# BT40 pull stud spanner

## Who needs it and why
Tool-room staff change the pull studs in BT40 tool holders. General-purpose spanners roll off the stud's shallow flats, damaging the stud and hurting knuckles. We need a hand spanner made for this stud.

## How it is used
- The holder is clamped in a bench fixture and the stud is started by hand.
- The spanner tightens and loosens. A torque wrench checks the final torque.
- Hands, tool and stud are often oily, and there are chips about.

## What it must fit
MAS 403 BT40 stud, heights from its seating face:
- Collar: 23 mm diameter, 6 mm high.
- Two flats on the collar: 19 mm across, about 13 mm long. On some studs they take the full 6 mm, on others only the upper 3 mm.
- Neck: 10 mm diameter.
- Knob: 15 mm diameter, rim at 28 mm, top at 35 mm. The shoulder under it is at 45, 60 or 90 degrees.

## Targets
- Usual torque is 50 to 115 N·m. Carry 150 N·m either way without permanent set.
- Need no more than 600 N of pull at 90 N·m, with the hand at the handle's outer end.
- Do not roll off the flats under load, even on 3 mm flats.
- Nothing in the hand may slip or come loose at the full rated pull, up to 10 degrees off square.
- Length: 260 mm at most, to fit the tool cart's drawer.
- Mass: 0.5 kg at most.
- A torn or worn hand hold must not scrap the tool.

## Business
- 10,000 a year.
- A mid-priced trade tool. Processes and suppliers are open.

**Design reasoning**

## What the stud allows

The stud offers two flats 19 mm across and 13 mm long, sometimes only 3 mm high. Jaws with a little play bear on diagonally opposite ends of the flats, so the couple arm is about 13 mm. At 150 N·m each jaw carries about 150 / 0.013 = 11.5 kN; the hand's own pull adds 0.4 kN to one and takes it off the other. The flats set the hardness of the jaws, and their small height makes rolling off the main danger.

## Side entry or over the top

A deep socket with its handle across the top could drop over the 15 mm knob and reach the flats from above. That handle passes above the stud's top at 35 mm, at least 30 mm above the middle of 3 mm flats. A rated pull of 880 N would then tip it with about 26 N·m, on flats that may be 3 mm high.

A thin open-ended spanner keeps the pull low, but nothing except the flats stops it rolling.

I choose a thick fork that slides on from the side. A wide recess faces the holder and takes the flats, and a narrower slot behind it passes round the neck. On 3 mm flats the handle's centre plane is 8 mm above the middle of the flats, so the tipping moment is 880 × 0.008 = 7 N·m. The slot's walls take it against the neck.

A ratchet would avoid refitting, but the stud is started by hand and only the last part of the turn needs the tool. The fork is drawn off and refitted every half turn.

## How long a handle

The spanner is 230 mm long. A hand at the outer end sits about 170 mm from the stud, so 90 N·m takes 90 / 0.17 = 530 N and the rated 150 N·m takes 880 N. Going to the 260 mm limit would put the hand at about 200 mm. That eases the pull, but the same 880 N would then give 176 N·m, past the rating. I keep the shorter handle.

## The fork, fitted round collar, neck and knob

The jaws open 19.2 mm. The 0.2 mm of play lets them stay unground after hardening. The recess is 7 mm deep for a 6 mm collar, so the 1 mm radius at its floor starts beyond the collar. Its closed end lies 22 mm from the prong tips and stops on the collar's rim. The neck then stands in an 11 mm round seat with 0.5 mm of clearance behind it and at its sides. The slot leading there is 10.6 mm wide.

The seat's straight wall is about 14.7 mm high. With 1 mm of total play round the neck, the handle can roll about 4 degrees before the neck stops it.

The head is 25 mm thick. On full flats its face can rest on the holder. On stepped flats it rests on the step, 3 mm up, which brings its back to 28 mm, level with the knob's rim. A 45 degree shoulder starts at 25.5 mm and would block a plain slot. A 2.5 mm chamfer at the back opens the slot to 15.6 mm and clears that cone by 0.3 mm a side. The knob is still wider than the slot, so the head cannot lift off along the stud.

The prong tips are rounded at 1.5 mm to lead the fork on.

## Head, shank and tang in one forging

The head is 34 mm wide, which leaves prongs about 6 to 7 mm thick beside the recess and about 7 to 12 mm beside the slot's straight walls. Hollow blends bring it down to a 16 × 9.5 mm shank without a step. Where the side blend ends, the hand is 118 mm away. With a section modulus of about 340 mm³, the stress is 880 × 118 / 340 = 305 MPa.

Milling the body from bar would start with a 224 × 34 × 25 mm block of 1.5 kg and turn most of it into chips. Welding a shank to a milled head puts a joint in the bending path. At 10,000 a year, drop forging pays for its dies and gives the tapering shape directly. It asks for a flat parting through the widest section, 5 degrees of draft, rounded edges and 1 mm of stock on the face and back.

The jaws need a hard skin and the prongs a tough core. A through-hardened steel would have to compromise between them. I use 20MnCr5, milled soft, then carburised to 58 to 62 HRC at the surface. The fork's openings are milled in one clamping from the face. The body is then turned over for the back and its chamfer. A third clamping drills and taps the tang's end M4 for the grip's screw, and stop-off paste keeps the carbon out of that thread. Tumbling and blackening follow, and blackening adds no build-up in the jaws.

## A hold that stays on when oily

Bare steel 9.5 mm thick would press a 100 mm palm at 880 / (100 × 9.5) = 0.9 MPa. A grip about 17 mm thick brings the mean down to about 0.5 MPa. It is 132 mm long, with a swell, a waist and a flared butt 30.5 mm wide that stops the hand sliding off. Each broad face has 71 dimples.

Moulding the grip directly onto the steel would hold well, but a torn one would be hard to replace. I mould it separately in oil-resistant TPE of 75 Shore A and push it on. Common glue does not take on TPE, so the hold is mechanical. The pocket is 0.4 mm undersize on each side, and five forged ribs on each broad face of the tang lock into grooves. The flat section stops it turning.

At 10 degrees off square, the rated pull has 880 × sin 10° = 153 N along the handle. I estimate about 180 N to pull off an aged, oily grip, which is a thin margin. A grip that comes off at full pull can throw the user backwards. So an M4 × 12 button-head screw through the butt also holds it to the tang's end. The screw's 9.4 mm collar does a washer's work, on 3.5 mm of rubber. If the ribs gave way, the collar would shear the butt at 153 / (π × 9.4 × 3.5) = 1.5 MPa, a quarter of the 6 MPa tensile strength I ask of the TPE. Rubber settles under a screw and stops gripping its head, so a dry threadlocking patch glues the thread into the tang. I ask for a low-strength grade, which a hex key still undoes.

The grip is injection moulded in two halves with a core for the pocket. The core's pilot forms the 4.4 mm screw hole in the butt. A pin, drawn back from that end before the halves open, forms the seat that sinks the screw's head. Air blown through the hole frees the warm grip from the core's ribs.

## Putting it together

The screw is the only bought part.

1. Gauge the jaws and check their hardness on the finished body.
2. Degrease the tang and its thread.
3. Warm the grip, wet it with alcohol and press it on until the pocket bottoms. The trapped air leaves by the screw hole. Once the alcohol has dried, drive the screw until its collar seats.
4. Pull and twist the grip, then try the fork on a master stud.
5. Oil the bare steel and pack.

Once its screw is out, a torn grip is cut off and the thread cleaned. A new grip is pressed on and screwed down with a new screw, as the patch serves only once.

## Check against the brief

- **Fit on the stud:** met at the drawn sizes, for full and stepped flats and all three shoulders. What milling, hardening and the stud's own tolerance leave of the 0.2 mm in the jaws and the 0.3 mm at the knob has to be worked out before release.
- **150 N·m without set:** met in the shank, at 305 MPa against a core yield of about 700 MPa. The prongs have still to be worked out where, on 3 mm flats, 12 kN bends them about 5 mm above the recess floor. They and the jaw faces are then to be tested.
- **Pull at 90 N·m:** met, 530 N of the 600 N allowed, with the hand at the outer end.
- **No rolling off:** to be tested on 3 mm flats near the rating; by the sizes, the neck stops the roll at about 4 degrees.
- **Hold secure at 10 degrees off square:** not shown yet. The ribs' 180 N against 153 N is an estimate, and the collar's 1.5 MPa is set against the strength of new TPE. Both are to be tested on an aged, oily grip, and so is the palm's hold on it. Under load the fork needs a friction of only 153 / 23 000 = 0.007 to stay on the flats, which even oily steel gives.
- **Length:** met, 230 mm of 260 mm.
- **Mass:** met, about 0.4 kg of 0.5 kg.
- **Replaceable hold:** met, as the grip and its screw come off and the body stays.
- **Mid-range price at 10,000 a year:** not costed; prices for the forging, milling, hardening and grip are still needed.

These weak spots remain:

- On 3 mm flats only 2.7 mm of jaw bears, so the load on the busier jaw rises from 2.1 to 4.4 kN per mm of height. The jaws may bed in near the rating. That would be a permanent set, so it stays open: the contact stress must be worked out and the case depth set to carry it.
- The top of the usual range, 115 N·m, takes 680 N, which is a hard pull. The buyer has yet to say whether the staff can give it.
- Only the hand keeps the fork on. Let go, it can tip off a stud with full flats. Whether it needs a catch, which isn't in the model, is still to be asked.
- The black finish protects only while it is oiled.
- The grip's side walls are 8.7 mm thick at the flare and cool slowly in the mould.

design.py (build123d, millimetres) builds the pieces and their assembly, and ends with product, the parts list, where each made piece names the folder of its shop programs. Its other words: joins: how the copies of a body hold; order: each copy with the way it comes from, and how far; yearly: how many are made in a year; spec: the ratings, loads, sizes and flows of such a product.

FILE: design.py
from math import atan, cos, degrees, radians, sin, tan

from build123d import *


# All pieces have x = 0 at the prongs' tips and z = 0 on the parting plane.
LENGTH = 230

# Forging
HEAD_W, HEAD_T = 34, 25
FACE_Z = 9.5
BACK_Z = FACE_Z - HEAD_T
SHANK_W, SHANK_T = 16, 9.5
FACE_FALL, SHANK_FALL = 1.7, 0.6  # how far the convex sides fall in from the parting
BACK_FALL = 6.5  # the back is narrower than the face
EDGE_R = 2.5
FORGE_DRAFT = 5  # leaves a faint ridge along the sides
SIDE_BLEND, FACE_BLEND, BACK_BLEND = (-26, -63), (-23, -66), (-27, -58)  # x at the head, x at the shank
SHOULDER_L = 5
BLEND_STEPS = 20
NOSE_X, NOSE_L, NOSE_FALL = -2, 4.5, 2.5
STOCK = 1  # milled off the face and the back
TANG_L = 126
TANG_TAPER = 0.5  # degrees a side, the draft of the grip's core
TANG_END_R = 2
RIB_R, RIB_H, RIB_L, RIB_ROOT_R = 1.5, 1.3, 9, 0.5  # forged across both faces of the tang, to lock in the grip's grooves
RIB_X, RIB_PITCH, RIBS = -170, 12, 5

# Fork, for a MAS 403 BT40 pull stud: collar 23 x 6 with flats 19, neck 10, knob 15 with its rim 28 above the holder
STUD_X = -10.5
COLLAR_D, COLLAR_H, FLAT_L = 23, 6, 13
JAW_W = 19.2
RECESS_DEPTH = 7
RECESS_END_R, RECESS_CORNER_R = 22, 4.5
FLOOR_R = 1  # root of the jaws; it begins beyond the collar
RECESS_CENTRE_X = STUD_X - COLLAR_D / 2 + RECESS_END_R
SLOT_W, SEAT_D = 10.6, 11
TIP_R = 1.5
JAW_CHAMFER, NECK_CHAMFER, SEAT_CHAMFER = 0.3, 0.8, 1
# Where a stud's flats take only the upper 3 of its collar, the head rests on their step, its back level with the knob's rim.
KNOB_CHAMFER = 2.5  # clears the cone under that knob by 0.3

# Grip
MOUTH_X, FLARE_X, FLARE_T = -98, -222.5, 18
GRIP_ROWS = [  # x, width, thickness, fullness (0.55 is an ellipse)
    (MOUTH_X, 19.5, 13, 0.84),
    (-119, 24.5, 16, 0.73),
    (-140, 26.5, 17, 0.68),
    (-161, 25.5, 17, 0.68),
    (-182, 24, 16, 0.68),
    (-203, 25.5, 16, 0.67),
    (FLARE_X, 30.5, FLARE_T, 0.62),
]
BUTT_ROWS = [(-228.5, 24, 13, 0.55), (-229.5, 18, 9.5, 0.55), (-LENGTH, 12, 6, 0.55)]
GRIP_EDGE_R = 1.2
STRETCH = 0.4  # the pocket is this much under the tang on each side
VENT_D = 4.4  # in the butt: lets the air out ahead of the tang, then takes the screw
VENT_TAPER = 2  # degrees a side, widening to the pocket
SINK_D, SINK_DEPTH = 10, 2.5  # seat in the butt for the screw's head
DIMPLE_R, DIMPLE_DEPTH = 1, 0.9
DIMPLE_X, DIMPLE_PITCH, DIMPLE_SPACING = -116, 5, 4.5
DIMPLE_RANKS = [1, 2] + [4] * 17

# Screw, M4 x 12 with a button head and a collar: holds the grip to the tang's end
SCREW_D, SCREW_L, THREAD_DEPTH = 4, 12, 10
SCREW_COLLAR_D, SCREW_COLLAR_T = 9.4, 0.8
SCREW_HEAD_D, SCREW_HEAD_H = 7.6, 2.2
SCREW_KEY, SCREW_KEY_DEPTH = 2.5, 1.3

HEEL_X = -31
TILT = atan((-BACK_Z - FLARE_T / 2) / (HEEL_X - FLARE_X))

RATED_NM, LEVER = 150, 170  # torque, and the hand's distance from the stud
HAND_N, CORNER_N = round(1000 * RATED_NM / LEVER), round(1000 * RATED_NM / FLAT_L)


def forged_section(x, width, top, bottom, top_fall, bottom_fall):
    """Flat top and bottom, round edges, and convex sides that leave the parting at the draft angle."""
    with BuildSketch(Plane.YZ.offset(x)) as section:
        with BuildLine():
            for z, fall in ((top, top_fall), (bottom, bottom_fall)):
                side = TangentArc((width / 2, 0), (width / 2 - fall, z), tangent=(-abs(z) * tan(radians(FORGE_DRAFT)), z))
                mirror(side, about=Plane.YZ)
                Line((width / 2 - fall, z), (fall - width / 2, z))
        make_face()
        fillet([corner for corner in section.vertices() if abs(corner.Y) > 1], EDGE_R)
    return section.sketch


def blended(x, blend, head, shank):
    """A size on its way from head to shank, over a short shoulder and a long hollow."""
    start, end = blend
    t, shoulder = min(max((start - x) / (start - end), 0), 1), SHOULDER_L / (start - end)
    return head + (shank - head) * (t**2 / shoulder if t < shoulder else 1 - (1 - t) ** 2 / (1 - shoulder))


def head_section(x, less=0):
    return forged_section(
        x,
        blended(x, SIDE_BLEND, HEAD_W, SHANK_W) - 2 * less,
        blended(x, FACE_BLEND, FACE_Z + STOCK, SHANK_T / 2),
        blended(x, BACK_BLEND, BACK_Z - STOCK, -SHANK_T / 2),
        blended(x, FACE_BLEND, FACE_FALL, SHANK_FALL),
        blended(x, BACK_BLEND, BACK_FALL, SHANK_FALL),
    )


def shank_section(x, less=0):
    return forged_section(x, SHANK_W - 2 * less, SHANK_T / 2 - less, less - SHANK_T / 2, SHANK_FALL, SHANK_FALL)


def tang(less=0):
    taper = tan(radians(TANG_TAPER))
    with BuildPart() as bar:
        loft([shank_section(MOUTH_X, less), shank_section(MOUTH_X - TANG_L, less + TANG_L * taper)])
        fillet(bar.faces().sort_by(Axis.X)[0].edges(), TANG_END_R)
        # Ribs with round ends and roots
        with BuildSketch():
            SlotOverall(RIB_L, 2 * RIB_R, rotation=90)
            split(bisect_by=Plane.YZ)
        rib = revolve(axis=Axis.Y, mode=Mode.PRIVATE)
        for k in range(RIBS):
            x = RIB_X - k * RIB_PITCH
            z = SHANK_T / 2 - less - (MOUTH_X - x) * taper + RIB_H - RIB_R
            with Locations((x, 0, z), (x, 0, -z)):
                add(rib)
            fillet(bar.edges(Select.NEW), RIB_ROOT_R)
    return bar.part


def forging():
    """The body as it leaves the trimming press."""
    start, end = FACE_BLEND
    with BuildPart() as blank:
        # Nose: rounded in plan, drafted at its end
        loft([head_section(NOSE_X + NOSE_L * t, NOSE_FALL * t**2) for t in (0, 0.25, 0.5, 0.75, 1)])
        for lean in (FORGE_DRAFT, -FORGE_DRAFT):
            split(bisect_by=Plane.YZ.offset(NOSE_X + NOSE_L - 0.1).rotated((0, lean, 0)), keep=Keep.BOTTOM)
        # Head, blend, shank and tang
        extrude(head_section(start), NOSE_X - start, dir=(1, 0, 0))
        loft([head_section(start + (end - start) * k / BLEND_STEPS) for k in range(BLEND_STEPS + 1)])
        extrude(shank_section(MOUTH_X), end - MOUTH_X, dir=(1, 0, 0))
        add(tang())
    return blank.part


def recess_plan():
    with BuildSketch() as plan:
        with Locations((RECESS_CENTRE_X, 0)):
            Circle(RECESS_END_R)
        Rectangle(LENGTH, JAW_W, mode=Mode.INTERSECT)
        fillet(plan.vertices().group_by(Axis.X)[0], RECESS_CORNER_R)
    return plan.sketch


def slot_plan():
    with BuildSketch() as plan:
        SlotCenterToCenter(-2 * STUD_X, SLOT_W)
    return plan.sketch


def with_lead_in(plan):
    """An opening of the fork, rounded out at the prongs' tips."""
    with BuildSketch() as opening:
        add(plan)
        Rectangle(HEAD_W, HEAD_W, align=(Align.MIN, Align.CENTER))
        fillet(opening.vertices().filter_by_position(Axis.X, -0.1, 0.1).sort_by(Axis.Y)[1:3], TIP_R)
    return opening.sketch


def make_body():
    face, back = Plane.XY.offset(FACE_Z), Plane.XY.offset(BACK_Z)
    floor = face.offset(-RECESS_DEPTH)
    with BuildPart() as body:
        add(forging())
        # Milled face, back and tips
        with Locations(back):
            Box(LENGTH, 2 * HEAD_W, HEAD_T, align=(Align.MAX, Align.CENTER, Align.MIN), mode=Mode.INTERSECT)
        # Recess for the collar's flats
        with BuildPart(mode=Mode.SUBTRACT) as recess:
            extrude(floor * with_lead_in(recess_plan()), RECESS_DEPTH)
            fillet(recess.edges().group_by(Axis.Z)[0], FLOOR_R)
        # Slot for the neck
        extrude(back * with_lead_in(slot_plan()), HEAD_T, mode=Mode.SUBTRACT)
        # Chamfers, running straight out at the tips
        for plane, plan, size, way in (
            (face, recess_plan(), JAW_CHAMFER, -1),
            (floor, slot_plan(), NECK_CHAMFER, -1),
            (back, slot_plan(), KNOB_CHAMFER, 1),
        ):
            with BuildSketch(plane):
                add(plan)
                offset(amount=size)
            extrude(amount=2 * size * way, taper=45, mode=Mode.SUBTRACT)
        # Seat for the neck at the slot's end
        with Locations(floor * Pos(STUD_X, 0)):
            CounterSinkHole(SEAT_D / 2, SEAT_D / 2 + SEAT_CHAMFER, counter_sink_angle=90)
        # Thread in the tang's end for the grip's screw, drawn plain
        with Locations(Plane.YZ.offset(MOUTH_X - TANG_L)):
            Cylinder(SCREW_D / 2, THREAD_DEPTH, align=(Align.CENTER, Align.CENTER, Align.MIN), mode=Mode.SUBTRACT)
    return body.part


def grip_section(x, width, thick, fullness):
    with BuildSketch(Plane.YZ.offset(x)) as section:
        with BuildLine():
            for y, z in ((width / 2, thick / 2), (-width / 2, -thick / 2)):
                Bezier((y, 0), (y, fullness * z), (fullness * y, z), (0, z))
                Bezier((0, z), (-fullness * y, z), (-y, fullness * z), (-y, 0))
        make_face()
    return section.sketch


def grip_outside():
    """The grip without its pocket: what the mould's halves form."""
    with BuildPart() as grip:
        # Swell, waist and flare, then the butt's chamfer and its low dome
        for rows in (GRIP_ROWS, (GRIP_ROWS[-1], BUTT_ROWS[0]), BUTT_ROWS):
            loft([grip_section(*row) for row in rows])
        fillet(grip.edges().filter_by(Plane.YZ).sort_by(Axis.X)[1:], GRIP_EDGE_R)
        # Dimples on both faces
        centres = []
        for rank, count in enumerate(DIMPLE_RANKS):
            for k in range(count):
                x, y = DIMPLE_X - rank * DIMPLE_PITCH, (k - (count - 1) / 2) * DIMPLE_SPACING
                skin = max(hit.Z for hit, _ in grip.part.find_intersection_points(Axis((x, y, 0), (0, 0, 1))))
                centres += [(x, y, side * (skin + DIMPLE_R - DIMPLE_DEPTH)) for side in (1, -1)]
        with Locations(centres):
            Sphere(DIMPLE_R, mode=Mode.SUBTRACT)
    return grip.part


def grip_inside():
    """The grooved pocket and its vent: what the mould's core forms."""
    with BuildPart() as pocket:
        add(tang(STRETCH))
        with BuildSketch(Plane.YZ.offset(-LENGTH)):
            Circle(VENT_D / 2)
        extrude(amount=LENGTH + MOUTH_X - TANG_L + TANG_END_R, taper=-VENT_TAPER)
    return pocket.part


def make_grip():
    with BuildPart() as grip:
        add(grip_outside())
        add(grip_inside(), mode=Mode.SUBTRACT)
        # Seat for the screw's head: a pin in the mould's butt end forms it
        with BuildSketch(Plane.YZ.offset(-LENGTH)):
            Circle(SINK_D / 2)
        extrude(amount=SINK_DEPTH, mode=Mode.SUBTRACT)
    return grip.part


def make_screw():
    """Bought; its thread is drawn plain."""
    seat = Plane.YZ.offset(SINK_DEPTH - LENGTH)
    with BuildPart() as screw:
        with Locations(seat):
            Cylinder(SCREW_D / 2, SCREW_L, align=(Align.CENTER, Align.CENTER, Align.MIN))
            Cylinder(SCREW_COLLAR_D / 2, SCREW_COLLAR_T, align=(Align.CENTER, Align.CENTER, Align.MAX))
            Cone(SCREW_HEAD_D / 4, SCREW_HEAD_D / 2, SCREW_HEAD_H, align=(Align.CENTER, Align.CENTER, Align.MAX))
        with BuildSketch(seat.offset(-SCREW_HEAD_H)):
            RegularPolygon(SCREW_KEY / 2, 6, major_radius=False)
        extrude(amount=SCREW_KEY_DEPTH, mode=Mode.SUBTRACT)
    return screw.part


lying = Rot(0, -degrees(TILT), 0) * Pos(-HEEL_X, 0, -BACK_Z)

if __name__ == "__main__":
    assembly = Compound(children=[
        lying * make_body(),  # Body-1
        lying * make_grip(),  # Grip-1
        lying * make_screw(),  # Screw-1
    ])

product = {
    "name": "BT40 pull stud spanner",
    "yearly": 10000,
    "pieces": {
        # Carburised: a skin of 58 to 62 HRC on a tough core
        "Body": {"folder": "body", "material": "case-hardening steel 20MnCr5", "finish": "blackened steel"},
        # An oil-resistant grade of 75 Shore A, with a tensile strength of at least 6 MPa
        "Grip": {"folder": "grip", "material": "TPE", "finish": "#0668dc plastic"},
        # Bought: M4 x 12, button head with collar, low-strength threadlocking patch
        "Screw": {"folder": "screw", "material": "alloy steel", "finish": "blackened steel"},
    },
    # A stretch fit that locks on the tang's ribs: the grip is drawn as moulded, so its pocket overlaps the tang
    # The screw's patch glues its thread into the tang
    "joins": [["Grip-1", "Body-1", "press"], ["Screw-1", "Body-1", "glue"]],
    "order": [
        {"put": ["Body-1"]},
        {"put": ["Grip-1"], "from": [-cos(TILT), 0, -sin(TILT)], "travel": TANG_L + 5},
        {"put": ["Screw-1"], "from": [-cos(TILT), 0, -sin(TILT)], "travel": SCREW_L + 5},
    ],
    "spec": {
        "size": [LENGTH, HEAD_W, HEAD_T],
        "grams": 400,
        "mates": [["Body-1", "MAS 403 stud flats 19", (lying * Pos(STUD_X, 0, FACE_Z)).position, [-sin(TILT), 0, cos(TILT)]]],
        # At the rated torque: the hand, and the two corners of the stud's flats that hold the jaws against it
        "loads": [
            {"on": "Grip-1", "newtons": HAND_N, "way": [0, 1, 0], "at": (lying * Pos(STUD_X - LEVER, 0, 0)).position},
            *[
                {"on": "Body-1", "newtons": CORNER_N - side * HAND_N / 2, "way": [0, side, 0],
                 "at": (lying * Pos(STUD_X + side * FLAT_L / 2, side * JAW_W / 2, FACE_Z - COLLAR_H / 2)).position}
                for side in (1, -1)
            ],
        ],
    },
}
